We are a young company that supplies fire services. Four brigades are waiting to try a tracked, remotely driven robot that carries kit and hose into buildings for the crew.
The first ten must be in their hands within six months; after that we expect to sell about 60 a year.

1. Carry 100 kg of extinguishers and breathing sets in an open load space of at least 450 x 320 mm, 150 mm deep, with its rim no higher than 850 mm.
2. Pass a 900 mm clear doorway, fit a lift car 1,400 mm deep with the hose couplings on, and turn on the spot.
3. Weigh no more than 170 kg without payload.
4. Fully laden, reach 1.2 m/s, climb and hold a 30 degree slope, cross a charged 75 mm hose, and pass over 90 mm debris between the tracks.
5. Tow a supply line that drags with 900 N on level ground. The same pull may reach a water coupling when a line snags.
6. Pass water at 10 bar from a DN65 snap-coupled supply hose to a DN65 hand line, through a bore of at least 45 mm, with a shut-off on each side.
7. Run for 2 hours at an average of 800 W, at 48 V.
8. Be driven by radio or by cable, with lights and a live picture.
9. Work outdoors and under hose spray, to IP65.
10. Stop at a button without relying on software. A dead robot must be towable.
11. Open for repair with ordinary hand tools.
12. Cost at most EUR 16,000 in parts and labour, with EUR 10,000 for all tooling. Expect changes after the trials.

The maker is a general engineering shop that cuts, folds, welds, machines and wires. It has regular suppliers for castings, forgings, mouldings, printed parts, heat treatment, coatings and circuit boards.

The designer's answer:

**What the doorway, the slope and the turn demand**

1. **Envelope.** The robot is 780 mm over the tracks, which leaves 60 mm a side in the doorway. The tracks stand 636 mm apart and have 690 mm on the ground.

2. **Pull.** The groups add up to an estimated 193 kg, so I size for 295 kg laden. A 30 degree slope takes 295 x 9.81 x sin 30 = 1,447 N. Rolling resistance, taken as 7.5 % of the ground load, brings that to about 1,640 N. Turning on the spot at a friction of 0.7 takes 0.7 x 2,894 N x 0.690 / 4 = 350 N m, or 550 N a track.

**Two drives in a narrow hull**

3. **Motors lie lengthwise.** The hull is 428 mm wide inside and each motor is 250 mm long, so two end to end across it don't fit. Staggered motors would need a chain to at least one sprocket. Right-angle gearboxes let both lie side by side and drive the sprockets directly.

4. **Ratio 25:1.** Each 1,500 W motor gives 4.77 x 25 x 0.92 = 110 N m. On the 114 mm pitch radius that is 964 N, or 1,930 N for the pair. At 15:1 the pair would give 1,160 N, too little for a steady climb. Speed is 2 turns/s x 13 teeth x 55 mm = 1.43 m/s. The 8 N m spring brakes hold 8 x 25 / 0.114 = 1,750 N each.

5. **The gearbox doesn't carry the track.** At peak torque (219 N m, against a gearbox rating of 260) the strands pull about 2,630 N on the sprocket. It sits 47 mm outside the outer bearing, and the bearings are 47 mm apart, so the outer one sees twice that, 5.3 kN. A 6206 has a static rating of about 11 kN. The shaft is 42CrMo4 in a housing of its own. Its keys see 219 / 0.014 / (3 x 55) = 95 MPa.

6. **Drive at the rear, battery in the nose.** Going forwards, the long top run and the sprung idler then carry only the slack tension. The 18 kg battery offsets part of the drives' weight.

**Crossing a hose without throwing a track**

7. **Eight sprung road wheels.** Each hangs on an arm with a coil-over damper. Three arms a side trail. A trailing front arm would put its pivot outside the track, so that arm leads, and it lies nearly level. Its wheel then lifts on edges up to about 90 mm. A leading arm as steep as the others would be pushed down by anything over about 26 mm.

8. **A sprung idler with a hard backstop.** The strut's spring is squeezed 42 mm at 12 N/mm, giving 504 N on an 88 mm lever, or about 340 N at the idler. An M12 screw 2 mm behind the arm takes the pull in reversing and braking. Backing it out 30 mm lets the track go on.

9. **One wheel set.** Road wheels, idlers and top rollers share an axle, two 6204 bearings and a cap: fourteen identical sets. The four frame plates are identical too. The price aim decides this.

**A hull that can change after the trials**

10. **Welded steel tub, folded aluminium cover.** A moulded cover would spend most of the tooling budget before the first robot, and a change of shape would alter the mould. Laser-cut sheet changes with a file. The tub is S235, 3.04 mm in the floor and 4.76 mm in the sides, which welds without later heat treatment. Aluminium there would be lighter but dearer, and the mass limit calls for it. Cover, rails and basket weigh about 12 kg in aluminium; in steel of the same thickness they would weigh about 35 kg.

11. **The payload bypasses the cover's span.** Three 20 x 15 mm bearers carry the basket's floor across to two deck rails. With the load spread evenly at 3 g, each sees 981 N over 341 mm: 981 x 341 / 8 / 750 = 56 MPa, well inside 6061-T6.

**Hose pull and water**

12. **Tow low.** The line is strapped to an eye 190 mm above the ground: 900 x 0.19 = 171 N m, against 193 x 9.81 x 0.283 = 536 N m that keeps the nose down. Towing by a coupling, 488 mm up, would tip the empty robot at about 1,100 N. A tilt sensor takes the drive torque off when a snagged line lifts the nose.

13. **Two couplings on a U-pipe.** G2 threads and ball valves keep a 50 mm bore. At 10 bar the 60.3 x 2.9 mm stainless pipe sees about 10 MPa. Barrels behind the valves bring the release sleeves clear behind the tracks. They are 64 to 82 mm in diameter: 20 mm more would add 1.5 kg to the pair and no strength, because the 56 mm relief behind each thread is the weakest section. The manifold is screwed to bars on the deck rails, not to the cover sheet.

**Stopping, towing and wiring**

14. **Stops in hardware.** Two stop buttons and a switch on the brake release lie in series in two channels. One opens the contactor's coil; the other cuts the drivers' safe-torque input and brake supply. A knob opens both brakes for towing, and pulling it stops the drives.

15. **Cables.** All 48 V wiring stays with the tub when the cover comes off. The cover's leads end in one keyed socket, and its plug hangs on a service loop from the tub. No cable crosses a moving joint.

**Making**

- Tub, cover, basket, rails: laser cut and folded; tub and cover welded.
- Frame plates and arms: laser-cut S355; hub and boss seats bored after welding, so that they run parallel.
- Pins, axles, discs, barrels: turned; the arms' pins and the axles' bearing seats ground.
- Bought: tracks, gearmotors, dampers, bearings, valves, hose couplings, battery, drivers, radio, lamps.

**Assembly and service**

1. Weld, leak-test and coat the tub.
2. Lower in the gearmotors; fit housings, shafts, hubs and sprockets.
3. Build each running gear on the bench, bolt it on, and lever the track over the drawn-back idler.
4. Fit the battery, rails and wired tray; the battery plug goes in last.
5. Stand the cover on a track, plug it in, and lay it on its gasket.
6. Screw down the basket and manifold.

For service, ten M8 screws free basket, manifold and cover.

**Check against the brief**

- Payload 100 kg: met when spread over the floor. All of it on the middle of one bearer gives 111 MPa standing, but about 335 MPa at 3 g, above yield. The bearers must become 20 mm deep, which gives 335 x (15 / 20)² = 188 MPa; until then heavy items must be spread. Load space: met, about 510 x 360 mm clear and 176 mm deep; rim at 745 mm.
- Doorway: met, 780 mm. Lift: met, 1,243 mm with couplings. Turn on the spot: met, 550 N against 964 N a track.
- Mass 170 kg: **missed**, about 193 kg. The steel tub (about 38 kg) is the first place to save. The tub must become aluminium, and the running gear lighter too: at equal thickness the tub weighs 38 x 2.7 / 7.85 = 13 kg, which brings the robot to about 168 kg and leaves only 2 kg for thicker sheet. Its strength and price have to be worked out, and a pull on a coupling then tips the empty robot at about 1,100 x 170 / 193 = 970 N, too close to 900 N until the rear wheels move back.
- Speed: met, 1.43 m/s. Slope: pull and brakes met; stability to be tested. A load centred 100 mm above the basket's floor tips at an estimated 32 degrees standing still, and on 30 degrees a start uphill at 9.81 x (cos 30 x tan 32 - sin 30) = 0.4 m/s² uses up that margin. So tall loads go forward, and the controller must hold starts uphill, and braking while backing down, to 0.2 m/s². The spring brakes stop it harder than that, so a stop button pressed while it backs down can still tip it. At 0.2 m/s² a stop from full speed takes 1.43² / (2 x 0.2) = 5.1 m, so the controller must also keep it to 0.3 m/s when it backs down a slope, which needs 0.3² / (2 x 0.2) = 0.23 m. Neither limit is in the model yet. The rear road wheels must move back until it tips only above 35 degrees, where the tracks slip first at a friction of 0.7, and must rise less, so that their hubs stay clear of the sprocket's teeth. How far has to be worked out with the lighter tub, which puts the centre of mass higher. Grip on wet slopes is to be tested.
- Hose: to be tested; by geometry the front arm lifts on a 75 mm edge. With the end wheels at their stops the idler takes up an estimated 35 of 39 mm of slack. The other 4 mm hangs loose and could let the track off, so the idler's strut needs a longer stroke.
- Debris: met, 131 mm standing and about 100 mm with the springs at their stops.
- Towing 900 N: met at the eye for pull (900 + 0.075 x 2,894 = 1,117 N against 1,930 N) and tipping; wet grip to be tested. On a coupling, the same pull lifts the front wheels, about 3 degrees by estimate, to be worked out again for the lighter tub and the moved wheels; the manifold's strength under it is to be tested.
- Water: bore met, 50 mm, with two valves; 10 bar to be tested.
- Running time: met with a new battery, 48 x 40 / 800 = 2.4 h; at 80 % of its capacity it falls to 1.9 h, which misses. This stays open: either the pack grows, which adds mass, or it is replaced at 2 / 2.4 = 83 %, which the buyer must be asked.
- Radio, cable, lights, picture: fitted on the robot; range to be tested. The driver's control unit, its screen and the tether cable aren't drawn yet and must be chosen. The picture travels by radio and also through two pairs of wires in the tether, because by radio alone a driver on the cable would lose it wherever the signal fails.
- IP65: to be tested.
- Stop: met by the circuit. Towing a dead robot: release and eye fitted, force to be tested.
- Hand tools: met for opening; a 5 mm hex key fits the ten M8 screws and the tray's M6 screws.
- Cost and six months: not costed or scheduled. Parts and labour against EUR 16,000, tooling against EUR 10,000 and a plan for the first ten have to be worked out before release. Sheet work without moulds and the shared wheel set serve both. The track supplier must confirm whether this pattern needs a mould.

The model that follows still has the steel tub, the heavy running gear, the present wheel positions, the 15 mm deep bearers and the idler strut's short stroke. All five, and the battery's size, must be settled before any sheet is cut.

design.py (build123d, millimetres) builds the pieces and their assembly, and ends with product, the parts list, where each made piece names the folder of its shop programs. Its other words: bodies: what moves as one, the first standing still; joins: how the copies of a body hold; joints: a tree, each at 0 in the pose drawn; stops: copies that meet at the end of a range; loops: pins that close a linkage; couples: gears, screws, belts and cables; rolls: how it runs on the floor; springs: their two ends; cables: drawn only; order: each copy with the way it comes from, and how far; show: about six seconds of the product at work; along: threaded on before the wire is fixed; bends: pressed aside as the other moves; carries: the load of its use; yearly: how many are made in a year; spec: the ratings, loads, sizes and flows of such a product; drives: what moves each axis; tools: tool points with their payload; tolerances: datums, sizes and fits that matter, by piece. Part 1 of 4:

FILE: design.py
"""Tracked firefighting transport robot. Sizes count X forward, Y left and Z up; HEADING stands it on the floor."""
from collections import defaultdict
from functools import cache
from math import acos, atan2, cos, degrees, dist, hypot, pi, radians, sin, sqrt, tan

from build123d import *


# ---- Sheet and plate in stock
T_THIN, T_LIGHT, T_SHEET, T_FRAME, T_PLATE, T_STRAP, T_THICK, T_ARM = 1.9, 2.28, 3.04, 3.42, 4.76, 6.35, 9.53, 12.7
R_THIN, R_LIGHT, R_SHEET, R_PLATE = 2, 2.5, 4, 6  # inside bend radii
CLEAR = {3: 3.4, 4: 4.5, 5: 5.5, 6: 6.6, 8: 9, 10: 11, 12: 13.5}  # ISO 273 clearance holes
CLINCH = {4: (5.4, 7.9, 2), 5: (6.4, 8.7, 2), 6: (8.7, 11, 4)}  # shank, body, height
BONDED = {8: (14, 8.7, 1), 10: (16, 10.7, 1.5), 12: (18, 12.7, 1.5)}  # sealing washers: outside, bore, thickness

# ---- Tub
NOSE_X, TAIL_X, HULL_Y = 439, -487, 224  # over the rim and the cover
RIM_W, RIM_H, RIM_WALL, RIM_R, RIM_OVER = 25, 15, 1.5, 2.5, 5
FLOOR_Z, TUB_TOP, CHIN_X = 131, 366, 357
TUB_Y, TUB_FRONT, TUB_REAR = HULL_Y - RIM_OVER, NOSE_X - RIM_OVER, TAIL_X + RIM_OVER
BAY_Y, BAY_Z = TUB_Y - T_PLATE, FLOOR_Z + T_SHEET
LEDGE, LEDGE_SCREW = 52, 39  # flanges under the rim at both ends
BULKHEAD_X, BULKHEAD_FLANGE, BULKHEAD_SCREW = 120, 32, 20
BULKHEAD_WINDOWS = (3, 132, 104, 156, 24)  # count, pitch, width, height, corner radius
DRAIN_Y, DRAIN_Z, DRAIN_D, DRAIN_L = 70, 156, 28, 18
ANCHOR_OUT, ANCHOR_Z, ANCHOR_R, ANCHOR_EYE, ANCHOR_FOOT = 28, 190, 28, 30, 64  # hose anchor and recovery eye
TUB_HOLES = {"Brake release": (0, 322), "Isolator": (0, 262), "Charge socket": (-70, 190)}  # in the rear plate, as (y, z)
RELEASE_L, RELEASE_SWITCH, ISOLATOR_L, ISOLATOR_STUD = 60, (30, 44, 32), 38, 14  # the switch's width, height and length
GASKET_T, GASKET_GAP, GASKET_W = 10, 6.5, 18  # free, squeezed, width
TONGUE_X, TONGUE_W, TONGUE_UP = (-200, 330), 14, 16  # tongues that centre the cover

# ---- Cover
COVER_Z = TUB_TOP + RIM_H + GASKET_GAP
LIP_Z, DECK_Z, DECK_FRONT, DECK_REAR = 420, 551, 300, -250
REAR_SLOPE, REAR_SLOPE_L, COVER_FLANGE = 15, 218, 24
REAR_X, REAR_Z = DECK_REAR - REAR_SLOPE_L * cos(radians(REAR_SLOPE)), DECK_Z - REAR_SLOPE_L * sin(radians(REAR_SLOPE))
BROW_Y, BROW_Z = 66, 490  # raised middle of the brow, at the nose
HOOD_Y, HOOD_FLARE, HOOD_Z, HOOD_CHAMFER, HOOD_REAR_Z = 116, 20, 480, 11, 511
LAMP_Y, LAMP_Z, LAMP_D, LAMP_THREAD = 91, 452, 46, 36
CAMERA_Y, CAMERA_Z, CAMERA_D = 35, 463, 30
SENSOR_Y, SENSOR_Z, SENSOR_W, SENSOR_H, SENSOR_THREAD = (-36, -14), 462, 16, 19, 12
PANEL_THREAD = 22  # IEC 60947-5-1 panel hole, 22.3
STOP_AT, ANTENNA_AT = (-196, -198), (-239, -206)  # on the rear slope; on the deck
REAR_STOP_AT = (-180, 0)  # a second stop, free for the palm between the hose lines and far from both tracks
ANTENNA_L = 400
PANEL_W, PANEL_H, PANEL_LAND, PANEL_GASKET, PANEL_GAP = 200, 88, 18, 3, 2  # rear control panel
PANEL_SCREWS = [(x, y) for x in (-92, 0, 92) for y in (-36, 36)]
PANEL_BOSS, PANEL_BOSS_L, PANEL_TAP = (8, 14), 15, 8.5  # spigot and body, length, thread
PANEL_HOLES = {"Power button": 62, "Charge gauge": 24, "Tether socket": -24, "Vent": -62}
SOCKET_AT, SOCKET_DROP, SOCKET_L, BRACKET_W = (-215, 20), 32, 30, 56  # the one socket for all of the cover's leads, under the deck
PLUG_THREAD, PLUG_NECK, PLUG_D, PLUG_L = 36, 14, 44, 60  # round plugs with a coupling ring, for cover and battery

# ---- Deck rails and electrics tray
RAIL_Y, RAIL_FOOT, RAIL_HEAD, RAIL_REAR, RAIL_FRONT = 150, 34, 42, -459, 411
RAIL_SCREW_Y, DECK_SCREW_Y, DECK_SCREW_X = 131, 170.5, (-195, 16, 227)
DECK_BOSS, DECK_BOSS_L, DECK_TAP, DECK_RING, FACE_GROOVE = (22, 25), 25, 18, (14, 2), 1.5  # ISO 3601 ring, and its depth of groove
MANIFOLD_BAR, BAR_S = 25, (24, 172)  # square bar on each rail's web, and its ends down the rear slope
BAR_Y = RAIL_Y + T_LIGHT + MANIFOLD_BAR / 2
TIE_X, TIE_Y, TIE_W, TIE_T, TIE_MOUNT, TIE_BRIDGE = (-130, 50, 230), 124, 4.8, 1.3, (28, 21, 6), 2.5
RAIL_SCREW_X, FOOT_PLATE = (TUB_REAR + LEDGE_SCREW, BULKHEAD_X - BULKHEAD_SCREW, TUB_FRONT - LEDGE_SCREW), 30
RAIL_WINDOWS, RAIL_REAR_WINDOW = (4, 128, 100, 116, 22), (-312, 56, 100, 64, 22)  # as the bulkhead's; place, width, height, radius
TRAY_X, TRAY_Y, TRAY_SCREW_X, TRAY_SLOT, GROMMET_LIP = (-322, 80), 143, (-308, 58), (-13, 136, 42), 2
TRAY_Z = TUB_TOP + T_LIGHT + T_SHEET
FOOT_T, STUD_H, STUD_X = 4, 8, {"Contactor": 13, "Fuse holder": 13, "Motor driver": 48}
# Units on the tray: places, foot length and width, case length and height, screws
UNITS = {"Motor driver": ([(-13, -76), (-13, 76)], 150, 90, 122, 42, [(x, y) for x in (-68, 68) for y in (-34, 34)]),
         "Contactor": ([(-134, -88)], 76, 50, 50, 62, [(-32, 0), (32, 0)]),
         "Fuse holder": ([(-134, -24)], 76, 34, 50, 30, [(-32, 0), (32, 0)]),
         "Control fuse": ([(-134, 13)], 76, 22, 50, 20, [(-32, 0), (32, 0)]),
         "Converter": ([(-134, 78)], 76, 90, 50, 30, [(-32, 0), (32, 0)]),
         "Radio": ([(-243, -92)], 100, 56, 74, 22, [(-44, 0), (44, 0)]),
         "Video sender": ([(-243, 92)], 100, 56, 74, 22, [(-44, 0), (44, 0)])}
# The braking resistor stands upright across the bulkhead's left window, and gives its heat to the tub: place (y, z), then as above
RESISTOR = ((156, 243), 196, 60, 164, 28, [(x, y) for x in (-90, 90) for y in (-20, 20)])
BOARD_AT, BOARD_L, BOARD_W, BOARD_T, BOARD_POST, BOARD_R = (-244, 0), 120, 116, 1.6, 12, 3
BOARD_HOLES = [(x, y) for x in (-55, 55) for y in (-53, 53)] + [(x, 53) for x in (-26, 26)]  # two more take the push on the largest plug
BOARD_Z = TRAY_Z - T_SHEET + BOARD_POST
# Sockets on the control board: place of the middle, family, ways. No two are alike, so each plug fits only its own
PLUGS = {"supply": (52, 24, "VH", 2), "contactor": (52, -4, "Mini-Fit", 2), "drivers": (52, -30, "XH", 5), "release": (20, -49, "Micro-Fit", 4),
         "radio": (-4, -51, "XH", 4), "battery": (36, -51, "XH", 3), "video": (-53, 36, "XH", 2), "cover": (0, 50, "Micro-Fit", 24)}

# ---- Battery: right forward, against the weight of the drives
BATTERY_L, BATTERY_W, PAD_T, PAD_GAP = 220, 224, 15, 10
BATTERY_X, BATTERY_Z = 237, BAY_Z + T_THIN
BATTERY_H = TUB_TOP - PAD_GAP - BATTERY_Z
BATTERY_HANDLE = (96, 120, 34)  # from the middle, length, height
BATTERY_SOCKET, STRAP_W, STRAP_SCREW_Y, BATTERY_TRAY_H = (-30, -60), 64, 18, 30

# ---- Basket
BASKET_L, BASKET_W, BASKET_H, BASKET_X, T_WALL = 532, 380, 194, 16, T_PLATE
DIAMOND_W, DIAMOND_H, DIAMOND_Z, DIAMOND_CUT, DIAMOND_R = 61, 168, 100, 86, 3  # to the sharp corners
SIDE_DIAMONDS, SIDE_PITCH, END_DIAMONDS, END_PITCH = 7, 73, 5, 70
CORNER_SCREWS, SCREW_LOW, SCREW_HIGH, MID_SCREWS, MID_SLOT = (24, 40), 15, 12, (29, 45), 6
FLOOR_FLANGE, MID_TAB_W, MID_TAB_H, BRACKET_LEG, BRACKET_H = 14, 24, 55, 47, 18
WALL_GAP, BASKET_DRAIN_X, BASKET_DRAIN_D = 3, -40, 10  # water leaves by the drain and the corners, and runs out under the walls
BEARER_W, BEARER_H, BEARER_L, SCUPPER = 20, 15, 364, (46, 2.5)  # bars under the floor; length and depth of the notches at its corners

# ---- Hose manifold, on the rear slope
SPLAY, PIPE_D, PIPE_WALL, PIPE_BEND, PIPE_LEG = 22, 60.3, 2.9, 90, 91
EAR_S, EAR_H, EAR_R, WATER_D = 168, 56, 46, 50
EAR_Y = PIPE_BEND * cos(radians(SPLAY)) + PIPE_LEG * sin(radians(SPLAY))
CROWN_S = EAR_S - PIPE_LEG * cos(radians(SPLAY)) - PIPE_BEND * (1 - sin(radians(SPLAY)))
BASE_Y, BASE_SCREW_S, BASE_WINDOW = 180, (52, 130), (78, 44, 230, 16)  # place, width, length, radius
G2, G2_PITCH, G2_L = 59.6, 2.309, 18  # ISO 228 G2
G2_GASKET, G2_GAP, G2_STAND = (56, 2), 1.6, 2  # flat gasket; as squeezed; what the shoulder then stands off its socket
STUB_L = G2_L - G2_GAP + G2_STAND
NIPPLE_L, VALVE_L, VALVE_D, BALL_D, BARREL_L, COUPLING_L = 24, 96, 86, 72, 102, 76
BARREL_STEPS = [(32, 14), (38, 32), (34, 43), (40, 68), (36, 79), (41, BARREL_L)]  # radius, and where it ends
SPANNER_HOLES, SPANNER_HOLE = 4, (8, 6)  # in the middle crest, for a DIN 1810 B hook spanner
RELIEF_D, RELIEF_W, NIPPLE_D = 56, 4, 68

# ---- Tracks
TRACK_Y, TRACK_W, LINKS, BELT_T, LUG_H = 318, 144, 47, 14, 14
LUG_FOOT, LUG_TOP, LUG_SWEEP, LUG_STAGGER, LUG_CURVE = 21, 12, 12, 6, 80
GUIDE_IN, GUIDE_OUT, GUIDE_H, HOLE_L, HOLE_W = 9, 28, 15, 29, 15  # guide lugs
WEEP_Y, WEEP_D = 28, 7  # small holes on both sides of each sprocket hole

# ---- Wheels: road wheels, idlers and top rollers share axle, bearings and caps
WHEEL_D, ROLLER_D, DISC_IN, DISC_OUT, DISC_WEB, DISC_RIM, DISC_NOSE = 150, 110, 34, 68, 5, 5, 27
CAP_D, CAP_T, CAP_OUT = 88, 5, 70
CAP_STEM, CAP_BORE, CAP_SEAT, CAP_PRESS, CAP_KNURL, DISC_BOSS = 32, 26, 33, 0.08, 7, 40
WHEEL_X, WHEEL_Z = (-324, -114, 96, 366), LUG_H + BELT_T + WHEEL_D / 2
IDLER, ROLLERS = (413, 355), ((-100, 449), (115, 449))
B6204, B6206 = (20, 47, 14), (30, 62, 16)  # ISO 15 bore, outside, width
AXLE_SEAT, SHAFT_SEAT, K6 = B6204[0] + 0.01, B6206[0] + 0.01, [-0.008, 0.005]  # ISO 286 k6, from the size as drawn
HUB_D, HUB_HALF, HUB_LIP, BEARING_OUT = 57, 30, 41, 25
COLLAR_H, COLLAR_W = 1.5, 3  # it sets a hub or boss square and central on its plate for welding
AXLE_COLLAR, AXLE_END_D, AXLE_HALF, AXLE_TAP = 26, 17, 32, 16
AXLE_WASHER = (23, 8.4, 4)  # DIN 6340
CIRCLIP, END_PLAY = {47: (49.5, 1.85, 1.75), 62: (65, 2.15, 2)}, 0.15  # DIN 472 groove, its width, ring
ROLLER_HUB_D, ROLLER_SEAT = 64, 56

# ---- Track frames and suspension
GAP, PLAY = 46, 0.2  # between the two plates, and end play a side
FRAME_HALF = GAP / 2 + T_FRAME
# Arms: 1 trails and -1 leads; then the wheel, and the damper's lug, as run and drop from the pivot
# The leading arm lies nearly level, so that a hose or a kerb lifts its wheel. The rear arm's damper stands 16 clear of the sprocket's teeth
REAR, TRAILING, LEADING = (1, (152, 133), (74, 40)), (1, (130, 145), (72, 50)), (-1, (160, 17), (94, -16))
ARMS = (("Rear arm", REAR, "Rear damper"), *2 * [("Trailing arm", TRAILING, "Damper")], ("Leading arm", LEADING, "Front damper"))
ARM_W, ARM_EYE = 38, 27
# The idler's arm stands upright, and a sprung strut swings it forward: it keeps 350 N in the track, and takes up what the wheels free
IDLER_ARM, IDLER_PAD, IDLER_DRIVE = (1, (-33, -131), (10, -88)), (-6, 118, 146), (9, 48, 13)  # pad: x, from, to; square for a 1/2 inch bar: place, size
HUBS = [*[(x, WHEEL_Z) for x in WHEEL_X], IDLER]
SWINGS = (*ARMS, ("Idler arm", IDLER_ARM, "Idler strut"))
PIVOTS = [(x + way * run, z + drop) for (x, z), (_, (way, (run, drop), _), _) in zip(HUBS, SWINGS)]
BOSS_D, BUSH_D, BUSH_L, BUSH_FLANGE, PIN_D, PIN_PLAY = 34, 24, 16, 2, 20, 0.05
PIVOT_RING = (28, 2.65)  # ISO 3601 ring round each bush's flange, which keeps water and grit out
PIN_SPIGOT, PIN_END = 15, FRAME_HALF - 0.4  # spigots in both plates
PIN_PILOT, PILOT_BORE = 4, (16, 4.5)  # an inner spigot runs on into its standoff
FRAME_WASHER = (28, 10.5, 4)  # DIN 6340: it bridges a spigot's hole
# Coil-over units: length between eyes, stroke in to the steel stop, stroke out, the way from lug to eye in (x, z), and the spring's
# wire, outside, active coils and free length: 156, 62, 212 and 12 N/mm. At its stop the rear hub is 14 clear of the teeth
DAMPERS = {"Rear damper": (130, 14, 3.5, (0, 1), (7.5, 41, 5.5, 91)), "Damper": (130, 16, 4, (0, 1), (6, 38, 6.5, 89)),
           "Front damper": (130, 14, 4, (0, 1), (8, 42, 5, 89)), "Idler strut": (150, 18, 26, (-1, 0), (4.5, 35, 12, 146))}
DAMPER_PIN, EYE_R, LUG_R = 14, 11, 14
LUG_BUSH, EYE_BUSH = (8, 10, 12), (DAMPER_PIN, 16, 15)  # ISO 3547 wrapped bushes
SEAT_TOP, SEAT_LOW, SEAT_D, SEAT_SPIGOT = 19, 27, 42, 25.4  # each seat from its own eye; the spigots centre the coil
CYLINDER_D, CYLINDER_BORE, GLAND, ROD_D, CLEVIS_W = 22, 16, 6, 8, 25
CUP, BUMP_RUBBER, REBOUND_RUBBER = (18, 18), (15, 23), (14, 4)  # diameter, height; the cylinder squeezes the rubber, then meets the cup
LUGS = [(x - way * run, z - drop) for (x, z), (_, (way, _, (run, drop)), _) in zip(PIVOTS, SWINGS)]
EYES = [(x + DAMPERS[kind][0] * DAMPERS[kind][3][0], z + DAMPERS[kind][0] * DAMPERS[kind][3][1]) for (x, z), (*_, kind) in zip(LUGS, SWINGS)]
SPACERS, STANDOFF_D, STANDOFF_SPIGOT, STANDOFF_TAP = ((-186, 340), (232, 164), (338, 240)), 26, 18, 28
MOUNTS, FREE_PIVOTS = (*PIVOTS[:3], *SPACERS), PIVOTS[3:]  # the front arms' pivots lie close to or beyond the edge of the tub's wall, and are bolted through the plates
STANDOFF_L = TRACK_Y - FRAME_HALF - TUB_Y
LOBE_R, LOBE_ROOT, ARCH_Z, FRAME_TOP, FRAME_FRONT, EAR_RING, EAR_SLOPE = 25, 48, 298, 378, 342, 37, 35
MUD_HOLES = ((-120, 344, 76, 36), (48, 338, 150, 44), (266, 211, 86, 38), (196, 356, 60, 32),  # place, length, width
             *[(x, z - 57, 84, 24) for x, z in ROLLERS])
POST_AT, POST_W, POST_TAP, TENSION_L = (324, 357), 25, 14.5, 80
TENSION_GAP, TENSION_BACK = 2, 30  # the screw is set so far behind the idler's arm, and backed out so far to fit a track
SPANNER_WINDOW = (277, 68, 48, 4)  # place, length, height, radius

# ---- Track drives
SPROCKET, TEETH, TOOTH_H, TOOTH_FOOT, TOOTH_TIP = (-410, 289), 13, 18, 25, 10
TRACK_PITCH, T_SPROCKET = 55, T_THICK
SPROCKET_R = TEETH * TRACK_PITCH / (2 * pi) - BELT_T / 2
SPROCKET_BORE, SPROCKET_PCD, SPROCKET_FLANGE, SPROCKET_FLANGE_T = 50, 74, 96, 12
SPROCKET_WINDOWS, SPROCKET_WINDOW_D = 144, 46  # pitch circle, diameter
SPROCKET_SEAT = TRACK_Y - TUB_Y - T_SPROCKET / 2  # distances along the drive axis count from the tub's outer wall
HOUSING_D, HOUSING_L, HOUSING_FLANGE, HOUSING_FLANGE_T, HOUSING_PCD = 80, 75, 144, 12, 116
HOUSING_SCREWS, SPROCKET_SCREWS = PolarLocations(HOUSING_PCD / 2, 6).locations, PolarLocations(SPROCKET_PCD / 2, 6, 30).locations
SPIGOT_D, SPIGOT_L, DRIVE_BEARINGS = 76, 9, (-3, 44)
SEAL, ORING, ORING_GROOVE = (45, 55, 7), (130, 3), (130, 138, 2.3)  # DIN 3760 shaft seal; ISO 3601 ring
SEAL_LEAD, HUB_NOSE = 4, 40  # the cone that leads the lip on; its tip bears on the bearing's inner ring
HUB_RING, HUB_GROOVE = (39, 2), (39, 44.4, FACE_GROOVE)  # it shuts the keyway
SHAFT_D, SHAFT_PLAY, SHAFT_COLLAR, SHAFT_IN, SHAFT_OUT, SHAFT_TAP = 28, 0.03, 36, -80, 128, 25
KEY_W, KEY_H, KEY_L, KEY_SUNK, KEY_AT = 8, 7, 63, 4, (-46, 94)  # DIN 6885 A 8 x 7: 95 MPa at the peak torque
KEYWAY_TO = SHAFT_D / 2 + KEY_H - KEY_SUNK + 0.3
HUB_START, HUB_END, END_WASHER = DRIVE_BEARINGS[1] + B6206[2], SHAFT_OUT + 1, (49, 8)
RATIO, MOTOR_NM, MOTOR_RPM, EFFICIENCY = 25, 4.77, 3000, 0.92
MOTOR_AXIS, GEARBOX_W, GEARBOX_NOSE, GEARBOX_FLANGE, GEARBOX_PILOT = -124, 114, 195, 132, 86
GEARBOX_SCREWS, SCREW_POCKET = ((0, -54), (0, 54)), (12, 7)  # two M6 of its own; their heads lie in the housing, inside its O-ring
MOTOR_W, MOTOR_L, MOTOR_PILOT, MOTOR_PCD, MOTOR_SHAFT = 110, 250, 95, 130, (19, 40)
MOTOR_PLUGS, MOTOR_PLUG_Y, RELEASE_LEVER = (150, 190, 232), 56, (205, 78)  # the brake's lever: along the motor, and its reach
MOTOR_SCREWS = [(a * MOTOR_PCD / sqrt(8), b * MOTOR_PCD / sqrt(8)) for a in (-1, 1) for b in (-1, 1)]

# ---- Ratings: kg, bar, N
PAYLOAD, WATER_BAR, HOSE_DRAG = 100, 10, 900


# ---------------------------------------------------------------- sketches
def outline(points):
    """A face through corners (x, y), (x, y, radius) or (x, y, -chamfer)."""
    ends = []
    for before, here, after in zip([points[-1], *points], points, [*points[1:], points[0]]):
        corner, size = Vector(*here[:2]), here[2] if len(here) > 2 else 0
        back, on = (Vector(*before[:2]) - corner).normalized(), (Vector(*after[:2]) - corner).normalized()
        half = acos(max(-1, min(1, back.dot(on)))) / 2
        reach = size / tan(half) if size > 0 else -size
        crown = corner + (back + on).normalized() * (size / sin(half) - size) if size > 0 else None
        ends.append((corner + back * reach, crown, corner + on * reach))
    edges = []
    for (start, crown, end), (following, _, _) in zip(ends, [*ends[1:], ends[0]]):
        if crown is not None:
            edges.append(Edge.make_three_point_arc(start, crown, end))
        elif (end - start).length > 1e-6:
            edges.append(Edge.make_line(start, end))
        if (following - end).length > 1e-6:
            edges.append(Edge.make_line(end, following))
    face = Face(Wire(edges))
    return face if face.normal_at().Z > 0 else -face


def half_section(points):
    """The (radius, z) section of a round piece, to revolve about Z."""
    return Plane.XZ * outline(points)


def strip(path, t, r):
    """The section of a folded sheet: path is one skin, the metal lies to its left."""
    ways = [(Vector(*b) - Vector(*a)).normalized() for a, b in zip(path, path[1:])]
    skin, other = [], []
    for point, a, b in zip(path, [ways[0], *ways], [*ways, ways[-1]]):
        across = Vector(-a.Y - b.Y, a.X + b.X) * (t / (1 + a.dot(b)))
        turn = a.cross(b).Z
        radii = (0, 0) if abs(turn) < 1e-9 else (r + t, r) if turn > 0 else (r, r + t)
        skin.append((*point, radii[0]))
        other.append((point[0] + across.X, point[1] + across.Y, radii[1]))
    return outline(skin + other[::-1])


def flange(start, out, up, t, r, height):
    """The section of a square flange: it leaves the outer skin at start, along out, and turns toward up."""
    return Plane(start, out, Vector(out).cross(Vector(up))) * strip([(0, 0), (r + t, 0), (r + t, height)], t, r)


def slope_z(x):
    return LIP_Z + (NOSE_X - T_THIN - x) * (DECK_Z - LIP_Z) / (NOSE_X - T_THIN - DECK_FRONT)


def slope_x(z):
    return NOSE_X - T_THIN - (z - LIP_Z) * (NOSE_X - T_THIN - DECK_FRONT) / (DECK_Z - LIP_Z)


def arm_angle(pivot, lug, eye, stroke):
    """How far an arm has turned when its damper is shorter by stroke."""
    near, far, length = dist(pivot, lug), dist(pivot, eye), dist(lug, eye)
    spread = lambda across: degrees(acos((near ** 2 + far ** 2 - across ** 2) / (2 * near * far)))
    return spread(length) - spread(length - stroke)


REAR_DECK = Plane((DECK_REAR, 0, DECK_Z), (cos(radians(REAR_SLOPE)), 0, sin(radians(REAR_SLOPE))),
                  (-sin(radians(REAR_SLOPE)), 0, cos(radians(REAR_SLOPE))))
DECK = Plane.XY.offset(DECK_Z)
REAR_WALL = Plane(((TAIL_X + REAR_X) / 2, 0, (COVER_Z + REAR_Z) / 2), (0, -1, 0), (COVER_Z - REAR_Z, 0, REAR_X - TAIL_X))
NOSE = Plane((NOSE_X, 0, 0), (0, 1, 0), (1, 0, 0))
TUB_PATH = [(TUB_REAR, TUB_TOP), (TUB_REAR, FLOOR_Z), (CHIN_X, FLOOR_Z), (TUB_FRONT, TUB_TOP)]
LEDGE_NUTS = [(x, side * y) for x, y in ((RAIL_SCREW_X[0], RAIL_SCREW_Y), (RAIL_SCREW_X[2], RAIL_SCREW_Y), (RAIL_SCREW_X[2], STRAP_SCREW_Y))
              for side in (-1, 1)]
COVER_PATH = [(NOSE_X - T_THIN, LIP_Z), (DECK_FRONT, DECK_Z), (DECK_REAR, DECK_Z), (REAR_X, REAR_Z), (TAIL_X, COVER_Z)]
HOOD_KNEE, HOOD_REAR = (NOSE_X - HOOD_CHAMFER, HOOD_Z + HOOD_CHAMFER), (slope_x(HOOD_REAR_Z), HOOD_REAR_Z)
HOOD_FALL = (HOOD_REAR[1] - HOOD_KNEE[1]) / (HOOD_KNEE[0] - HOOD_REAR[0])
BROW_FALL = (DECK_Z - BROW_Z) / (NOSE_X - DECK_FRONT)


def hood_z(x, under=0):
    return HOOD_KNEE[1] + (HOOD_KNEE[0] - x) * HOOD_FALL - under * hypot(1, HOOD_FALL)


def brow_z(x, under=0):
    return BROW_Z + (NOSE_X - x) * BROW_FALL - under * hypot(1, BROW_FALL)


def crossing(first, second):
    """The x at which two straight profiles meet."""
    return (second(0) - first(0)) / (first(1) - first(0) - second(1) + second(0))


def ear_plane(side):
    """The front face of a manifold ear, in the rear deck's coordinates: Z points along the hose."""
    return Plane((-EAR_S, side * EAR_Y, EAR_H), (0, 0, 1), (-cos(radians(SPLAY)), side * sin(radians(SPLAY)), 0))


def corner_screws(length):
    """Screw holes at the corners of a basket wall: along it from its middle, and up from the deck."""
    return [(side * (length / 2 - inset), z) for side in (-1, 1) for inset in CORNER_SCREWS for z in (SCREW_LOW, BASKET_H - SCREW_HIGH)]


# The inside of the track: (centre, radius) of what carries it, and the radius to which the stiff belt bows on to the next
SUPPORTS = [((WHEEL_X[0], WHEEL_Z), WHEEL_D / 2, None), ((WHEEL_X[3], WHEEL_Z), WHEEL_D / 2, 1500), (IDLER, WHEEL_D / 2, 2500),
            (ROLLERS[1], ROLLER_D / 2, 1500), (ROLLERS[0], ROLLER_D / 2, 1500), (SPROCKET, SPROCKET_R, 480)]


@cache
def track_path(offset):
    """The closed line that lies offset outside the track's inner face, in (x, z)."""
    spans = []
    for (a, ra, bow), (b, rb, _) in zip(SUPPORTS, SUPPORTS[1:] + SUPPORTS[:1]):
        a, b = Vector(*a), Vector(*b)
        way, span = (b - a).normalized(), (b - a).length
        left = Vector(-way.Y, way.X)
        if bow is None:
            spans.append((a - left * (ra + offset), None, b - left * (rb + offset)))
            continue
        along = ((bow - ra) ** 2 - (bow - rb) ** 2 + span ** 2) / (2 * span)
        centre = a + way * along + left * sqrt((bow - ra) ** 2 - along ** 2)
        spans.append(tuple(centre + (p - centre).normalized() * (bow + offset) for p in (a, (a + b) / 2, b)))
    edges = []
    for (centre, radius, _), (_, _, arrive), (leave, middle, end) in zip(SUPPORTS, spans[-1:] + spans, spans):
        centre = Vector(*centre)
        edges.append(Edge.make_three_point_arc(arrive, centre + ((arrive + leave) / 2 - centre).normalized() * (radius + offset), leave))
        edges.append(Edge.make_line(leave, end) if middle is None else Edge.make_three_point_arc(leave, middle, end))
    return edges


def track_link(k):
    """The plane at link k of the pitch line: X along the track, Z outward. Link 0 is the hole at the middle of the sprocket's wrap."""
    edges = track_path(BELT_T / 2)
    length = sum(e.length for e in edges)
    run = (sum(e.length for e in edges[:-2]) + edges[-2].length / 2 + k * length / LINKS) % length
    for edge in edges:
        if run <= edge.length:
            point, way = edge.position_at(run / edge.length), edge.tangent_at(run / edge.length)
            return Plane((point.X, 0, point.Y), (way.X, 0, way.Y), (way.Y, 0, -way.X))
        run -= edge.length


# ---------------------------------------------------------------- tub
def make_tub_floor():
    """Rear plate, floor and raked front plate, folded from one blank."""
    with BuildPart() as part:
        path = [(TUB_REAR + LEDGE, TUB_TOP), *TUB_PATH, (TUB_FRONT - LEDGE, TUB_TOP)]
        extrude(Plane.XZ * strip(path, T_SHEET, R_SHEET), BAY_Y, both=True)
        with Locations(*[(x, y, TUB_TOP) for x, y in LEDGE_NUTS]):
            Hole(CLINCH[6][0] / 2, T_SHEET)
        with BuildSketch(Plane.YZ.offset(TUB_REAR)):
            with Locations((DRAIN_Y, DRAIN_Z)):
                Circle(STANDOFF_SPIGOT / 2 + 0.1)
            with Locations(*TUB_HOLES.values()):
                Circle((PANEL_THREAD + 0.3) / 2)
            with Locations((0, ANCHOR_Z)):
                RectangleRounded(T_THICK + 0.8, 2 * ANCHOR_R + 0.8, 1)
        extrude(amount=T_SHEET, mode=Mode.SUBTRACT)
    return part.part


def make_tub_side():
    with BuildPart() as part:
        with BuildSketch():
            add(outline([(*p, R_SHEET + T_SHEET) for p in TUB_PATH]))
            with Locations(SPROCKET):
                Circle(GEARBOX_PILOT / 2 + 0.15, mode=Mode.SUBTRACT)
                for screws, d in ((HOUSING_SCREWS, CLEAR[8]), (GEARBOX_SCREWS, CLEAR[6])):
                    with Locations(*screws):
                        Circle(d / 2, mode=Mode.SUBTRACT)
            with Locations(*MOUNTS):
                Circle(STANDOFF_SPIGOT / 2 + 0.1, mode=Mode.SUBTRACT)
        extrude(amount=T_PLATE)
    return part.part


def rim_bar(length):
    """Mitred box tube along X; its long side is +Y."""
    with BuildPart() as part:
        with BuildSketch(Plane.YZ):
            RectangleRounded(RIM_W, RIM_H, RIM_R)
            RectangleRounded(RIM_W - 2 * RIM_WALL, RIM_H - 2 * RIM_WALL, RIM_R - RIM_WALL, mode=Mode.SUBTRACT)
        extrude(amount=length / 2, both=True)
        for side in (-1, 1):
            split(bisect_by=Plane((side * (length - RIM_W) / 2, 0, 0), z_dir=(-side, 1, 0)))
        with Locations(Plane((0, -RIM_W / 2, 0), z_dir=(0, -1, 0))):
            Hole(2, RIM_WALL + 1)  # weld vent
    return part.part


def make_rim_side():
    return rim_bar(NOSE_X - TAIL_X)


def make_rim_end():
    return rim_bar(2 * HULL_Y)


def make_bulkhead():
    """The web lies in XY with Y up and X to the robot's right; the flange carries the deck rails and the battery strap."""
    knee, reach = TUB_TOP - R_SHEET - T_SHEET, HULL_Y - RIM_W - 4
    with BuildPart() as part:
        with BuildSketch():
            add(outline([(-BAY_Y, BAY_Z, -16), (BAY_Y, BAY_Z, -16), (BAY_Y, knee - 8), (reach, knee - 8, 2), (reach, knee),
                         (-reach, knee), (-reach, knee - 8, 2), (-BAY_Y, knee - 8)]))
            count, pitch, *window = BULKHEAD_WINDOWS
            with Locations((0, (BAY_Z + knee) / 2 - 3)), GridLocations(pitch, 0, count, 1):
                RectangleRounded(*window, mode=Mode.SUBTRACT)
            (y, z), *_, screws = RESISTOR
            with Locations(*[(b - y, z + a) for a, b in screws]):
                Circle(CLINCH[4][0] / 2, mode=Mode.SUBTRACT)
        extrude(amount=T_SHEET)
        extrude(flange((-reach, knee, 0), (0, 1, 0), (0, 0, 1), T_SHEET, R_SHEET, BULKHEAD_FLANGE), 2 * reach, dir=(1, 0, 0))
        with Locations(*[Plane((side * y, TUB_TOP, BULKHEAD_SCREW), z_dir=(0, 1, 0)) for side in (-1, 1) for y in (RAIL_SCREW_Y, STRAP_SCREW_Y)]):
            Hole(CLINCH[6][0] / 2, T_SHEET)
    return part.part


def make_standoff():
    """Welded into the tub's wall; its blind thread keeps the hull tight, and its mouth takes a pivot pin's pilot."""
    with BuildPart() as part:
        revolve(half_section([(0, -T_PLATE), (STANDOFF_SPIGOT / 2, -T_PLATE, -0.5), (STANDOFF_SPIGOT / 2, 0), (STANDOFF_D / 2, 0),
                              (STANDOFF_D / 2, STANDOFF_L, -1), (0, STANDOFF_L)]), Axis.Z)
        with Locations((0, 0, STANDOFF_L)):
            CounterBoreHole(10 / 2, PILOT_BORE[0] / 2, PILOT_BORE[1], STANDOFF_TAP)
    return part.part


def make_hose_anchor():
    """A towed line is strapped to it, low and on the middle; it is also the recovery eye. It passes through the rear plate from inside,
    and is welded to plate and floor. X and Y are the robot's X and Z, from the eye."""
    wall, floor, top = ANCHOR_OUT + T_SHEET, BAY_Z - ANCHOR_Z, ANCHOR_R + 8
    with BuildPart() as part:
        with BuildSketch():
            add(outline([(0, -ANCHOR_R), (wall, -ANCHOR_R), (wall, floor, -8), (wall + ANCHOR_FOOT, floor), (wall + ANCHOR_FOOT, floor + 10, 3),
                         (wall + 12, top, 3), (wall, top), (wall, ANCHOR_R), (0, ANCHOR_R)]))
            Circle(ANCHOR_R)
            Circle(ANCHOR_EYE / 2, mode=Mode.SUBTRACT)
        extrude(amount=T_THICK / 2, both=True)
    return part.part


def make_drain_boss():
    with BuildPart() as part:
        revolve(half_section([(6, -T_SHEET), (STANDOFF_SPIGOT / 2, -T_SHEET, -0.5), (STANDOFF_SPIGOT / 2, 0), (DRAIN_D / 2, 0),
                              (DRAIN_D / 2, DRAIN_L - T_SHEET, -1), (6, DRAIN_L - T_SHEET)]), Axis.Z)
    return part.part


def make_cover_tongue():
    """X runs inward from the rim's inner face, and Y up from its underside; the slant leads the cover in."""
    top = COVER_Z - TUB_TOP + TONGUE_UP
    with BuildPart() as part:
        extrude(outline([(0, 1), (TONGUE_W, 1, 3), (TONGUE_W, top, 3), (6, top), (0, top - 12)]), T_PLATE / 2, both=True)
    return part.part


def pan(length, width, height, t, r, relief, scupper=0):
    """A sheet pan with four square flanges and open corners, its underside on Z = 0. The flanges stop scupper short of each corner."""
    x, y, short = length / 2 - r - t, width / 2 - r - t, max(relief, scupper)
    with BuildPart() as part:
        with BuildSketch():
            Rectangle(2 * x, 2 * y)
            with GridLocations(2 * x, 2 * y, 2, 2):
                Rectangle(2 * short, 2 * relief, mode=Mode.SUBTRACT)
                Rectangle(2 * relief, 2 * short, mode=Mode.SUBTRACT)
        extrude(amount=t)
        for side in (-1, 1):
            extrude(flange((side * x, 0, 0), (side, 0, 0), (0, 0, 1), t, r, height), y - short, both=True)
            extrude(flange((0, side * y, 0), (0, side, 0), (0, 0, 1), t, r, height), x - short, both=True)
    return part.part


def make_battery_tray():
    room = 2 * (T_THIN + 1)
    with BuildPart() as part:
        add(pan(BATTERY_L + room, BATTERY_W + room, BATTERY_TRAY_H, T_THIN, R_THIN, 3))
        with BuildSketch():
            RectangleRounded(BATTERY_L - 50, BATTERY_W - 50, 20)
        extrude(amount=T_THIN, mode=Mode.SUBTRACT)
    return part.part


def make_battery_strap():
    pitch = RAIL_SCREW_X[2] - RAIL_SCREW_X[1]
    with BuildPart() as part:
        with BuildSketch():
            RectangleRounded(pitch + 24, STRAP_W, 6)
            with GridLocations(pitch, 2 * STRAP_SCREW_Y, 2, 2):
                Circle(CLEAR[6] / 2 + 0.5, mode=Mode.SUBTRACT)
        extrude(amount=T_STRAP)
    return part.part


def make_battery_pad():
    with BuildPart() as part:
        with BuildSketch():
            RectangleRounded(BATTERY_L - 24, STRAP_W - 4, 6)
        extrude(amount=PAD_T)
    return part.part


def deck_rail():
    """The left Z-section: X and Z as in the robot, the web's inner face on Y = 0."""
    bend = R_LIGHT + T_LIGHT
    foot, head = TUB_TOP + bend, DECK_Z - T_THIN - bend
    under = REAR_DECK.offset(-T_THIN - bend)
    start, end = (under.from_local_coords((-s, 0, 0)) for s in BAR_S)
    brow = DECK_FRONT - 16
    with BuildPart() as part:
        with BuildSketch(Plane.XZ):
            add(outline([(RAIL_REAR, foot), (RAIL_FRONT, foot), (RAIL_FRONT, foot + 30, 6), (brow, head - 8), (brow, head), (DECK_REAR + 10, head),
                         (DECK_REAR + 10, head - 8, 2), (start.X + 8, head - 8, 2), (start.X + 6, start.Z + 6 * tan(radians(REAR_SLOPE)), 2),
                         (end.X - 6, end.Z - 6 * tan(radians(REAR_SLOPE)), 4), (RAIL_REAR, foot + 40)]))
            count, pitch, *window = RAIL_WINDOWS
            with Locations((DECK_SCREW_X[1], (foot + head) / 2)), GridLocations(pitch, 0, count, 1):
                RectangleRounded(*window, mode=Mode.SUBTRACT)
            x, up, *window = RAIL_REAR_WINDOW
            with Locations((x, foot + up)):
                RectangleRounded(*window, mode=Mode.SUBTRACT)
        extrude(amount=-T_LIGHT)
        extrude(flange((RAIL_REAR, T_LIGHT, foot), (0, 0, -1), (0, -1, 0), T_LIGHT, R_LIGHT, RAIL_FOOT + T_LIGHT), RAIL_FRONT - RAIL_REAR,
                dir=(1, 0, 0))
        extrude(flange((DECK_REAR + 10, 0, head), (0, 0, 1), (0, 1, 0), T_LIGHT, R_LIGHT, RAIL_HEAD), brow - DECK_REAR - 10, dir=(1, 0, 0))
        for places, d in ((RAIL_SCREW_X, CLEAR[6] + 1), (TRAY_SCREW_X, CLINCH[6][0])):
            with Locations(*[(x, RAIL_SCREW_Y - RAIL_Y, TUB_TOP + T_LIGHT) for x in places]):
                Hole(d / 2, T_LIGHT)
        with Locations(*[(x, DECK_SCREW_Y - RAIL_Y, DECK_Z - T_THIN) for x in DECK_SCREW_X]):
            Hole(DECK_BOSS[0] / 2 + 0.1, T_LIGHT)
    return part.part


def make_foot_plate():
    """It clamps a rail's foot right up to the bend, so that the foot can't lift and the screw's head doesn't sink."""
    with BuildPart() as part:
        with BuildSketch():
            RectangleRounded(FOOT_PLATE, FOOT_PLATE, 3)
            Circle(CLEAR[6] / 2, mode=Mode.SUBTRACT)
        extrude(amount=T_PLATE)
    return part.part


def make_deck_boss():
    """Flush in the rail's head, and fillet welded from below: a blind M8, and an O-ring that seals the cover's screw hole from below."""
    spigot, body = (d / 2 for d in DECK_BOSS)
    with BuildPart() as part:
        revolve(half_section([(0, -DECK_BOSS_L), (body, -DECK_BOSS_L, -1), (body, -T_LIGHT), (spigot, -T_LIGHT), (spigot, 0, -0.4), (0, 0)]), Axis.Z)
        CounterBoreHole(8 / 2, DECK_RING[0] / 2 + DECK_RING[1], FACE_GROOVE, DECK_TAP)
    return part.part


def make_manifold_bar():
    """Welded along both edges to a rail's web, which takes the manifold's leverage in its own plane. Two blind M8, each with an O-ring's seat.
    X runs up the slope from the deck's edge, and the top is Z = 0."""
    with BuildPart() as part:
        with Locations((-sum(BAR_S) / 2, 0)):
            Box(BAR_S[1] - BAR_S[0], MANIFOLD_BAR, MANIFOLD_BAR, align=(Align.CENTER, Align.CENTER, Align.MAX))
        with Locations(*[(-s, 0) for s in BASE_SCREW_S]):
            CounterBoreHole(8 / 2, DECK_RING[0] / 2 + DECK_RING[1], FACE_GROOVE, DECK_TAP)
    return part.part


def make_deck_rail_left():
    return deck_rail()


def make_deck_rail_right():
    return mirror(deck_rail(), Plane.XZ)


def make_electrics_tray():
    """It spreads the drivers' heat into the rails."""
    with BuildPart() as part:
        with BuildSketch():
            with Locations((sum(TRAY_X) / 2, 0)):
                RectangleRounded(TRAY_X[1] - TRAY_X[0], 2 * TRAY_Y, 8)
            with Locations((TRAY_SLOT[0], 0)):
                SlotOverall(*TRAY_SLOT[1:], mode=Mode.SUBTRACT)
            with Locations(*[(x, side * RAIL_SCREW_Y) for x in TRAY_SCREW_X for side in (-1, 1)]):
                Circle(CLEAR[6] / 2 + 0.7, mode=Mode.SUBTRACT)
            for places, *_, screws in UNITS.values():
                with Locations(*places), Locations(*screws):
                    Circle(CLINCH[4][0] / 2, mode=Mode.SUBTRACT)
            with Locations(BOARD_AT), Locations(*BOARD_HOLES):
                Circle(4.2 / 2, mode=Mode.SUBTRACT)
        extrude(amount=T_SHEET)
    return part.part


def make_control_board():
    with BuildPart() as part:
        with BuildSketch():
            RectangleRounded(BOARD_L, BOARD_W, BOARD_R)
            with Locations(*BOARD_HOLES):
                Circle(3.2 / 2, mode=Mode.SUBTRACT)
        extrude(amount=BOARD_T)
    return part.part


def make_cover_gasket():
    with BuildPart() as part:
        with BuildSketch():
            RectangleRounded(NOSE_X - TAIL_X - 6, 2 * HULL_Y - 6, 4)
            RectangleRounded(NOSE_X - TAIL_X - 6 - 2 * GASKET_W, 2 * (HULL_Y - GASKET_W) - 6, 4, mode=Mode.SUBTRACT)
        extrude(amount=GASKET_T)
    return part.part


# ---------------------------------------------------------------- cover
def make_cover_top():
    """Nose slope, deck, rear slope and rear wall, folded from one blank. All seams and bend reliefs of the cover are welded shut."""
    with BuildPart() as part:
        extrude(Plane.XZ * strip([*COVER_PATH, (TAIL_X + COVER_FLANGE, COVER_Z)], T_THIN, R_THIN), HULL_Y - T_THIN, both=True)
        with BuildSketch(Plane((NOSE_X - T_THIN, 0, LIP_Z), (0, 1, 0), (DECK_Z - LIP_Z, 0, NOSE_X - T_THIN - DECK_FRONT))):
            RectangleRounded(2 * (HOOD_Y - T_THIN - 1), 2 * 112, 6)  # room for the lamps, under the brow
        extrude(amount=-T_THIN, mode=Mode.SUBTRACT)
        with Locations(*[(x, side * DECK_SCREW_Y, DECK_Z) for x in DECK_SCREW_X for side in (-1, 1)],
                       *[REAR_DECK.location * Pos(-s, side * BAR_Y) for s in BASE_SCREW_S for side in (-1, 1)]):
            Hole(11 / 2, T_THIN)
        for plane, place, thread in ((REAR_DECK, STOP_AT, PANEL_THREAD), (REAR_DECK, REAR_STOP_AT, PANEL_THREAD), (DECK, ANTENNA_AT, SENSOR_THREAD)):
            with Locations(plane.location * Pos(*place)):
                Hole((thread + 0.3) / 2, T_THIN)
        with BuildSketch(REAR_WALL):
            RectangleRounded(PANEL_W - 2 * PANEL_LAND, PANEL_H - 2 * PANEL_LAND, 6)
            with Locations(*PANEL_SCREWS):
                Circle(PANEL_BOSS[0] / 2 + 0.1)
        extrude(amount=-T_THIN, mode=Mode.SUBTRACT)
    return part.part


def cover_side():
    """The left wall: X and Z as in the robot, its outer face on Y = 0."""
    bend = R_THIN + T_THIN
    rear, front = TAIL_X + COVER_FLANGE + 0.5, NOSE_X - COVER_FLANGE - 0.5
    with BuildPart() as part:
        with BuildSketch(Plane.XZ):
            add(outline([(NOSE_X, COVER_Z, bend), (NOSE_X, slope_z(NOSE_X)), *[(*p, bend) for p in COVER_PATH[1:]],
                         (rear - 2, COVER_Z), (rear - 2, COVER_Z + bend + 1), (rear, COVER_Z + bend + 1), (rear, COVER_Z + bend),
                         (front, COVER_Z + bend),
                         (front, COVER_Z + bend + 1), (front + 2, COVER_Z + bend + 1), (front + 2, COVER_Z)]))
        extrude(amount=T_THIN)
        extrude(flange((rear, 0, COVER_Z + bend), (0, 0, -1), (0, -1, 0), T_THIN, R_THIN, COVER_FLANGE), front - rear, dir=(1, 0, 0))
    return part.part


def make_cover_side_left():
    return cover_side()


def make_cover_side_right():
    return mirror(cover_side(), Plane.XZ)


def make_nose_plate():
    """Lip and lamp face, in XY with Y up; its front is Z = 0."""
    y, knee, top = HULL_Y - T_THIN, COVER_Z + R_THIN + T_THIN, brow_z(NOSE_X, T_THIN)
    half = [(y, knee), (y, LIP_Z), (HOOD_Y, LIP_Z), (HOOD_Y, HOOD_Z - T_THIN * sqrt(2) + 1.2), (BROW_Y, HOOD_Z - T_THIN * sqrt(2) + 1.2),
            (BROW_Y, top)]
    with BuildPart() as part:
        with BuildSketch():
            add(outline(half + [(-a, b) for a, b in reversed(half)]))
            for places, thread in (([(side * LAMP_Y, LAMP_Z) for side in (-1, 1)], LAMP_THREAD), ([(CAMERA_Y, CAMERA_Z)], PANEL_THREAD),
                                   ([(at, SENSOR_Z) for at in SENSOR_Y], SENSOR_THREAD)):
                with Locations(*places):
                    Circle((thread + 0.3) / 2, mode=Mode.SUBTRACT)
        extrude(amount=-T_THIN)
        extrude(flange((0, knee, 0), (0, -1, 0), (0, 0, -1), T_THIN, R_THIN, COVER_FLANGE), y, both=True)
    return part.part


def make_lamp_hood():
    """The roof over both lamps, flared toward the slope, with a chamfer along its front."""
    rear = crossing(lambda x: hood_z(x, T_THIN), slope_z) + T_THIN * HOOD_FALL / hypot(1, HOOD_FALL)
    top = Plane((HOOD_KNEE[0], 0, HOOD_KNEE[1]), (1, 0, -HOOD_FALL), (HOOD_FALL, 0, 1))
    run = (HOOD_KNEE[0] - rear) * hypot(1, HOOD_FALL)
    wide = HOOD_Y + (NOSE_X - T_THIN - rear) * tan(radians(HOOD_FLARE))
    narrow = HOOD_Y + (HOOD_CHAMFER - T_THIN + 2) * tan(radians(HOOD_FLARE))
    with BuildPart() as part:
        extrude(Plane.XZ * strip([(NOSE_X, HOOD_Z), HOOD_KNEE, (rear, hood_z(rear))], T_THIN, R_THIN), wide, both=True)
        with BuildSketch(top):
            for side in (-1, 1):
                add(outline([(-run, side * wide), (-2, side * narrow), (-2, side * (HOOD_Y + 1)), (30, side * (HOOD_Y + 1)), (30, side * (wide + 1)),
                             (-run, side * (wide + 1))]))
            with Locations((0, 0)):
                RectangleRounded(2 * (run - 16), 2 * BROW_Y, 2)
        extrude(amount=20, both=True, mode=Mode.SUBTRACT)
    return part.part


def make_hood_cheek():
    """X runs back from the nose along the flare, Y is up."""
    flare = radians(HOOD_FLARE)
    x = lambda u: NOSE_X - T_THIN - u * cos(flare)
    low, high = lambda u: slope_z(x(u) - T_THIN * sin(flare)), lambda u: hood_z(x(u), T_THIN)
    tip, knee = crossing(low, high) - 1.5, (HOOD_CHAMFER - T_THIN + 1) / cos(flare)
    with BuildPart() as part:
        extrude(outline([(0, low(0)), (tip, low(tip)), (tip, high(tip)), (knee, high(knee)), (0, HOOD_Z + T_THIN - T_THIN * sqrt(2))]), T_THIN)
    return part.part


def make_brow_roof():
    """X runs back from the nose; the top face is Z = 0."""
    run = (NOSE_X - crossing(lambda x: brow_z(x, T_THIN), slope_z)) * hypot(1, BROW_FALL) - T_THIN * BROW_FALL
    lip = -T_THIN * BROW_FALL
    with BuildPart() as part:
        extrude(outline([(lip, -BROW_Y), (run, -BROW_Y), (run, BROW_Y), (lip, BROW_Y)]), -T_THIN)
    return part.part


def make_brow_cheek():
    """It closes the step between roof and hood, and stands on the slope and the hood's bridge."""
    roof = lambda x: brow_z(x, T_THIN)
    tip, foot, front = crossing(roof, slope_z) + 3, crossing(hood_z, slope_z), NOSE_X - T_THIN
    bridge = foot + 28
    with BuildPart() as part:
        extrude(outline([(tip, roof(tip)), (tip, slope_z(tip)), (foot, slope_z(foot)), (bridge, hood_z(bridge)), (bridge, hood_z(bridge) - 5),
                         (HOOD_KNEE[0], HOOD_KNEE[1] - 6), (front, HOOD_Z - 4), (front, roof(front))]), T_THIN)
    return part.part

def make_rear_panel():
    with BuildPart() as part:
        with BuildSketch():
            RectangleRounded(PANEL_W, PANEL_H, 6)
            with Locations(*PANEL_SCREWS):
                Circle(CLEAR[4] / 2 + 0.15, mode=Mode.SUBTRACT)
            for name, x in PANEL_HOLES.items():
                with Locations((x, 0)):
                    Circle(((SENSOR_THREAD if name == "Vent" else PANEL_THREAD) + 0.3) / 2, mode=Mode.SUBTRACT)
        extrude(amount=T_SHEET)
    return part.part


def make_socket_bracket():
    """Welded on edge under the deck. The socket's hole is the origin, and Y is up."""
    half, top = BRACKET_W / 2, SOCKET_DROP - T_THIN
    with BuildPart() as part:
        with BuildSketch():
            add(outline([(-half, -half, 16), (half, -half, 16), (half, top), (-half, top)]))
            Circle((PLUG_THREAD + 0.3) / 2, mode=Mode.SUBTRACT)
        extrude(amount=-T_SHEET)
    return part.part


def make_panel_boss():
    """Welded tight into the cover, with a blind M4. The panel stops on its face, which sets the gasket's squeeze."""
    spigot, body = (d / 2 for d in PANEL_BOSS)
    with BuildPart() as part:
        revolve(half_section([(0, -PANEL_BOSS_L), (body, -PANEL_BOSS_L, -0.5), (body, -PANEL_GAP - T_THIN), (spigot, -PANEL_GAP - T_THIN),
                              (spigot, 0, -0.4), (0, 0)]), Axis.Z)
        Hole(4 / 2, PANEL_TAP)
    return part.part


def make_panel_gasket():
    with BuildPart() as part:
        with BuildSketch():
            RectangleRounded(PANEL_W, PANEL_H, 6)
            RectangleRounded(PANEL_W - 2 * PANEL_LAND, PANEL_H - 2 * PANEL_LAND, 6, mode=Mode.SUBTRACT)
            with Locations(*PANEL_SCREWS):
                Circle(PANEL_BOSS[0] / 2 + 0.2, mode=Mode.SUBTRACT)
        extrude(amount=PANEL_GASKET)
    return part.part


# ---------------------------------------------------------------- basket
def basket_wall(length, blank, count, pitch, slotted):
    """In XY with Y up from the deck. The middle diamond is cut short, above the floor's tab, whose screws stand in two holes or one slot."""
    w, h = DIAMOND_W / 2, DIAMOND_H / 2
    short = w * (1 - (DIAMOND_Z - DIAMOND_CUT) / h)
    with BuildPart() as part:
        with BuildSketch():
            add(outline([(-blank / 2, WALL_GAP), (blank / 2, WALL_GAP), (blank / 2, BASKET_H, 1.5), (-blank / 2, BASKET_H, 1.5)]))
            for k in range(count):
                x = (k - count // 2) * pitch
                foot = [(x - short, DIAMOND_CUT), (x + short, DIAMOND_CUT)] if x == 0 else [(x, DIAMOND_Z - h)]
                corners = [*foot, (x + w, DIAMOND_Z), (x, DIAMOND_Z + h), (x - w, DIAMOND_Z)]
                add(outline([(*corner, DIAMOND_R) for corner in corners]), mode=Mode.SUBTRACT)
            with Locations(*corner_screws(length), *[(0, z) for z in MID_SCREWS if not slotted]):
                Circle(CLEAR[5] / 2 + 0.25, mode=Mode.SUBTRACT)
            if slotted:
                with Locations((0, sum(MID_SCREWS) / 2)):
                    SlotCenterToCenter(MID_SCREWS[1] - MID_SCREWS[0], MID_SLOT, rotation=90, mode=Mode.SUBTRACT)
        extrude(amount=T_WALL)
    return part.part


def make_basket_side():
    return basket_wall(BASKET_L, BASKET_L, SIDE_DIAMONDS, SIDE_PITCH, True)


def make_basket_end():
    return basket_wall(BASKET_W, BASKET_W - 2 * T_WALL - 0.6, END_DIAMONDS, END_PITCH, False)


# Outer faces of the basket's walls, from the deck under its middle: plane and length
WALLS = [(Plane((0, -BASKET_W / 2, 0), (1, 0, 0), (0, -1, 0)), BASKET_L), (Plane((0, BASKET_W / 2, 0), (-1, 0, 0), (0, 1, 0)), BASKET_L),
         (Plane((BASKET_L / 2, 0, 0), (0, 1, 0), (1, 0, 0)), BASKET_W), (Plane((-BASKET_L / 2, 0, 0), (0, -1, 0), (-1, 0, 0)), BASKET_W)]


def make_basket_floor():
    """A shallow pan that lies on the bearers. Its open corners are scuppers, and make room for the lower angles."""
    top, screws = MID_TAB_H - BEARER_H, [(0, z - BEARER_H) for z in MID_SCREWS]
    with BuildPart() as part:
        add(pan(BASKET_L - 2 * T_WALL, BASKET_W - 2 * T_WALL, FLOOR_FLANGE, T_LIGHT, R_LIGHT, *SCUPPER[::-1]))
        for wall, _ in WALLS:
            tab = [(-MID_TAB_W / 2, FLOOR_FLANGE), (MID_TAB_W / 2, FLOOR_FLANGE), (MID_TAB_W / 2, top, 4), (-MID_TAB_W / 2, top, 4)]
            extrude(wall.offset(-T_WALL) * outline(tab), -T_LIGHT)
            with Locations(wall.offset(-T_WALL)), Locations(*screws):
                Hole(CLINCH[5][0] / 2, T_LIGHT)
        with Locations(*[(x - BASKET_X, side * DECK_SCREW_Y, T_LIGHT) for x in DECK_SCREW_X for side in (-1, 1)]):
            Hole(10 / 2, T_LIGHT)
        with Locations((BASKET_DRAIN_X, 0, T_LIGHT)):
            Hole(BASKET_DRAIN_D / 2, T_LIGHT)
    return part.part


def make_basket_bearer():
    """It carries the payload across to both deck rails. It stands on Z = 0, along Y."""
    with BuildPart() as part:
        Box(BEARER_W, BEARER_L, BEARER_H, align=(Align.CENTER, Align.CENTER, Align.MIN))
        with Locations(*[(0, side * DECK_SCREW_Y, BEARER_H) for side in (-1, 1)]):
            Hole(10 / 2)
    return part.part


def make_corner_angle():
    """Its outer corner is the Z axis; the legs run along +X and +Y."""
    with BuildPart() as part:
        extrude(strip([(0, BRACKET_LEG), (0, 0), (BRACKET_LEG, 0)], T_LIGHT, R_LIGHT), BRACKET_H / 2, both=True)
        for inset in CORNER_SCREWS:
            with Locations(Plane((inset - T_WALL, 0, 0), z_dir=(0, -1, 0)), Plane((0, inset - T_WALL, 0), z_dir=(-1, 0, 0))):
                Hole(CLINCH[5][0] / 2, T_LIGHT)
    return part.part


# ---------------------------------------------------------------- hose manifold
def make_manifold_base():
    """A plate on the rear slope, in the rear deck's coordinates: two splayed ears, and a saddle under the pipe's crown."""
    bend = R_PLATE + T_PLATE
    front = T_PLATE / 2 - CROWN_S - bend
    roots = {}
    for side in (-1, 1):
        ear = ear_plane(side)
        middle = ear.origin + ear.z_dir * (T_PLATE - bend) - Vector(0, 0, EAR_H)
        across = Vector(sin(radians(SPLAY)), side * cos(radians(SPLAY)))
        roots[side] = (middle + across * EAR_R, middle - across * EAR_R, ear)
    half = lambda side: [(front, side * BASE_Y), (-BASE_SCREW_S[1] - 12, side * BASE_Y, 6), *[(p.X, p.Y) for p in roots[side][:2]],
                         (-EAR_S + 44, side * 52, 12)]
    with BuildPart() as part:
        with BuildSketch():
            add(outline(half(1) + half(-1)[::-1]))
            with Locations(*[(-s, side * BAR_Y) for s in BASE_SCREW_S for side in (-1, 1)]):
                Circle(10 / 2, mode=Mode.SUBTRACT)
            with Locations((-BASE_WINDOW[0], 0)):
                RectangleRounded(*BASE_WINDOW[1:], mode=Mode.SUBTRACT)
        extrude(amount=T_PLATE)
        extrude(flange((front, 0, 0), (1, 0, 0), (0, 0, 1), T_PLATE, R_PLATE, EAR_H - PIPE_D / 2), BASE_Y, both=True)
        for outer, inner, ear in roots.values():
            extrude(flange((outer + inner) / 2, ear.z_dir, (0, 0, 1), T_PLATE, R_PLATE, EAR_H), EAR_R, both=True)
            with BuildSketch(ear):
                Circle(EAR_R)
                Rectangle(EAR_R, 2 * EAR_R, align=(Align.MIN, Align.CENTER), mode=Mode.INTERSECT)
            extrude(amount=T_PLATE)
            with Locations(ear.offset(T_PLATE)):
                Hole(WATER_D / 2, T_PLATE)
    return part.part


def make_manifold_pipe():
    """It joins the two couplings: a towed supply line comes in on the right, and feeds a hand line on the left."""
    left, right = ear_plane(1), ear_plane(-1)
    knees = [ear.origin - ear.z_dir * PIPE_LEG for ear in (right, left)]
    with BuildPart() as part:
        with BuildLine() as path:
            Line(right.origin, knees[0])
            TangentArc(knees, tangent=-right.z_dir)
            Line(knees[1], left.origin)
        with BuildSketch(right):
            Circle(PIPE_D / 2)
            Circle(PIPE_D / 2 - PIPE_WALL, mode=Mode.SUBTRACT)
        sweep(path=path.line)
    return part.part


def stub(z, way):
    """G2 male, ISO 228, on a shoulder at z; the joint stops on the flat gasket at its end face, not on the shoulder."""
    return [(RELIEF_D / 2, z), (RELIEF_D / 2, z + way * RELIEF_W), (G2 / 2, z + way * RELIEF_W), (G2 / 2, z + way * STUB_L, -1.5),
            (WATER_D / 2, z + way * STUB_L)]


def make_manifold_nipple():
    """It is tacked with its valve screwed home, so that the lever stands up."""
    with BuildPart() as part:
        revolve(half_section([(WATER_D / 2, 0), (NIPPLE_D / 2, 0, -0.5), (NIPPLE_D / 2, NIPPLE_L, -1), *stub(NIPPLE_L, 1)]), Axis.Z)
    return part.part


def barrel_blank():
    """The stepped tail between valve and hose coupling: G2 male at both ends, ISO 228."""
    skin, start = [], 0
    for k, (r, end) in enumerate(BARREL_STEPS):
        crest = k % 2
        skin += [(r, start, -1.5 if crest or k == 0 else 0), (r, end, -1.5 if crest else 0)]
        start = end
    with BuildPart() as part:
        revolve(half_section(stub(0, -1)[::-1] + skin + stub(BARREL_L, 1)), Axis.Z)
    return part.part
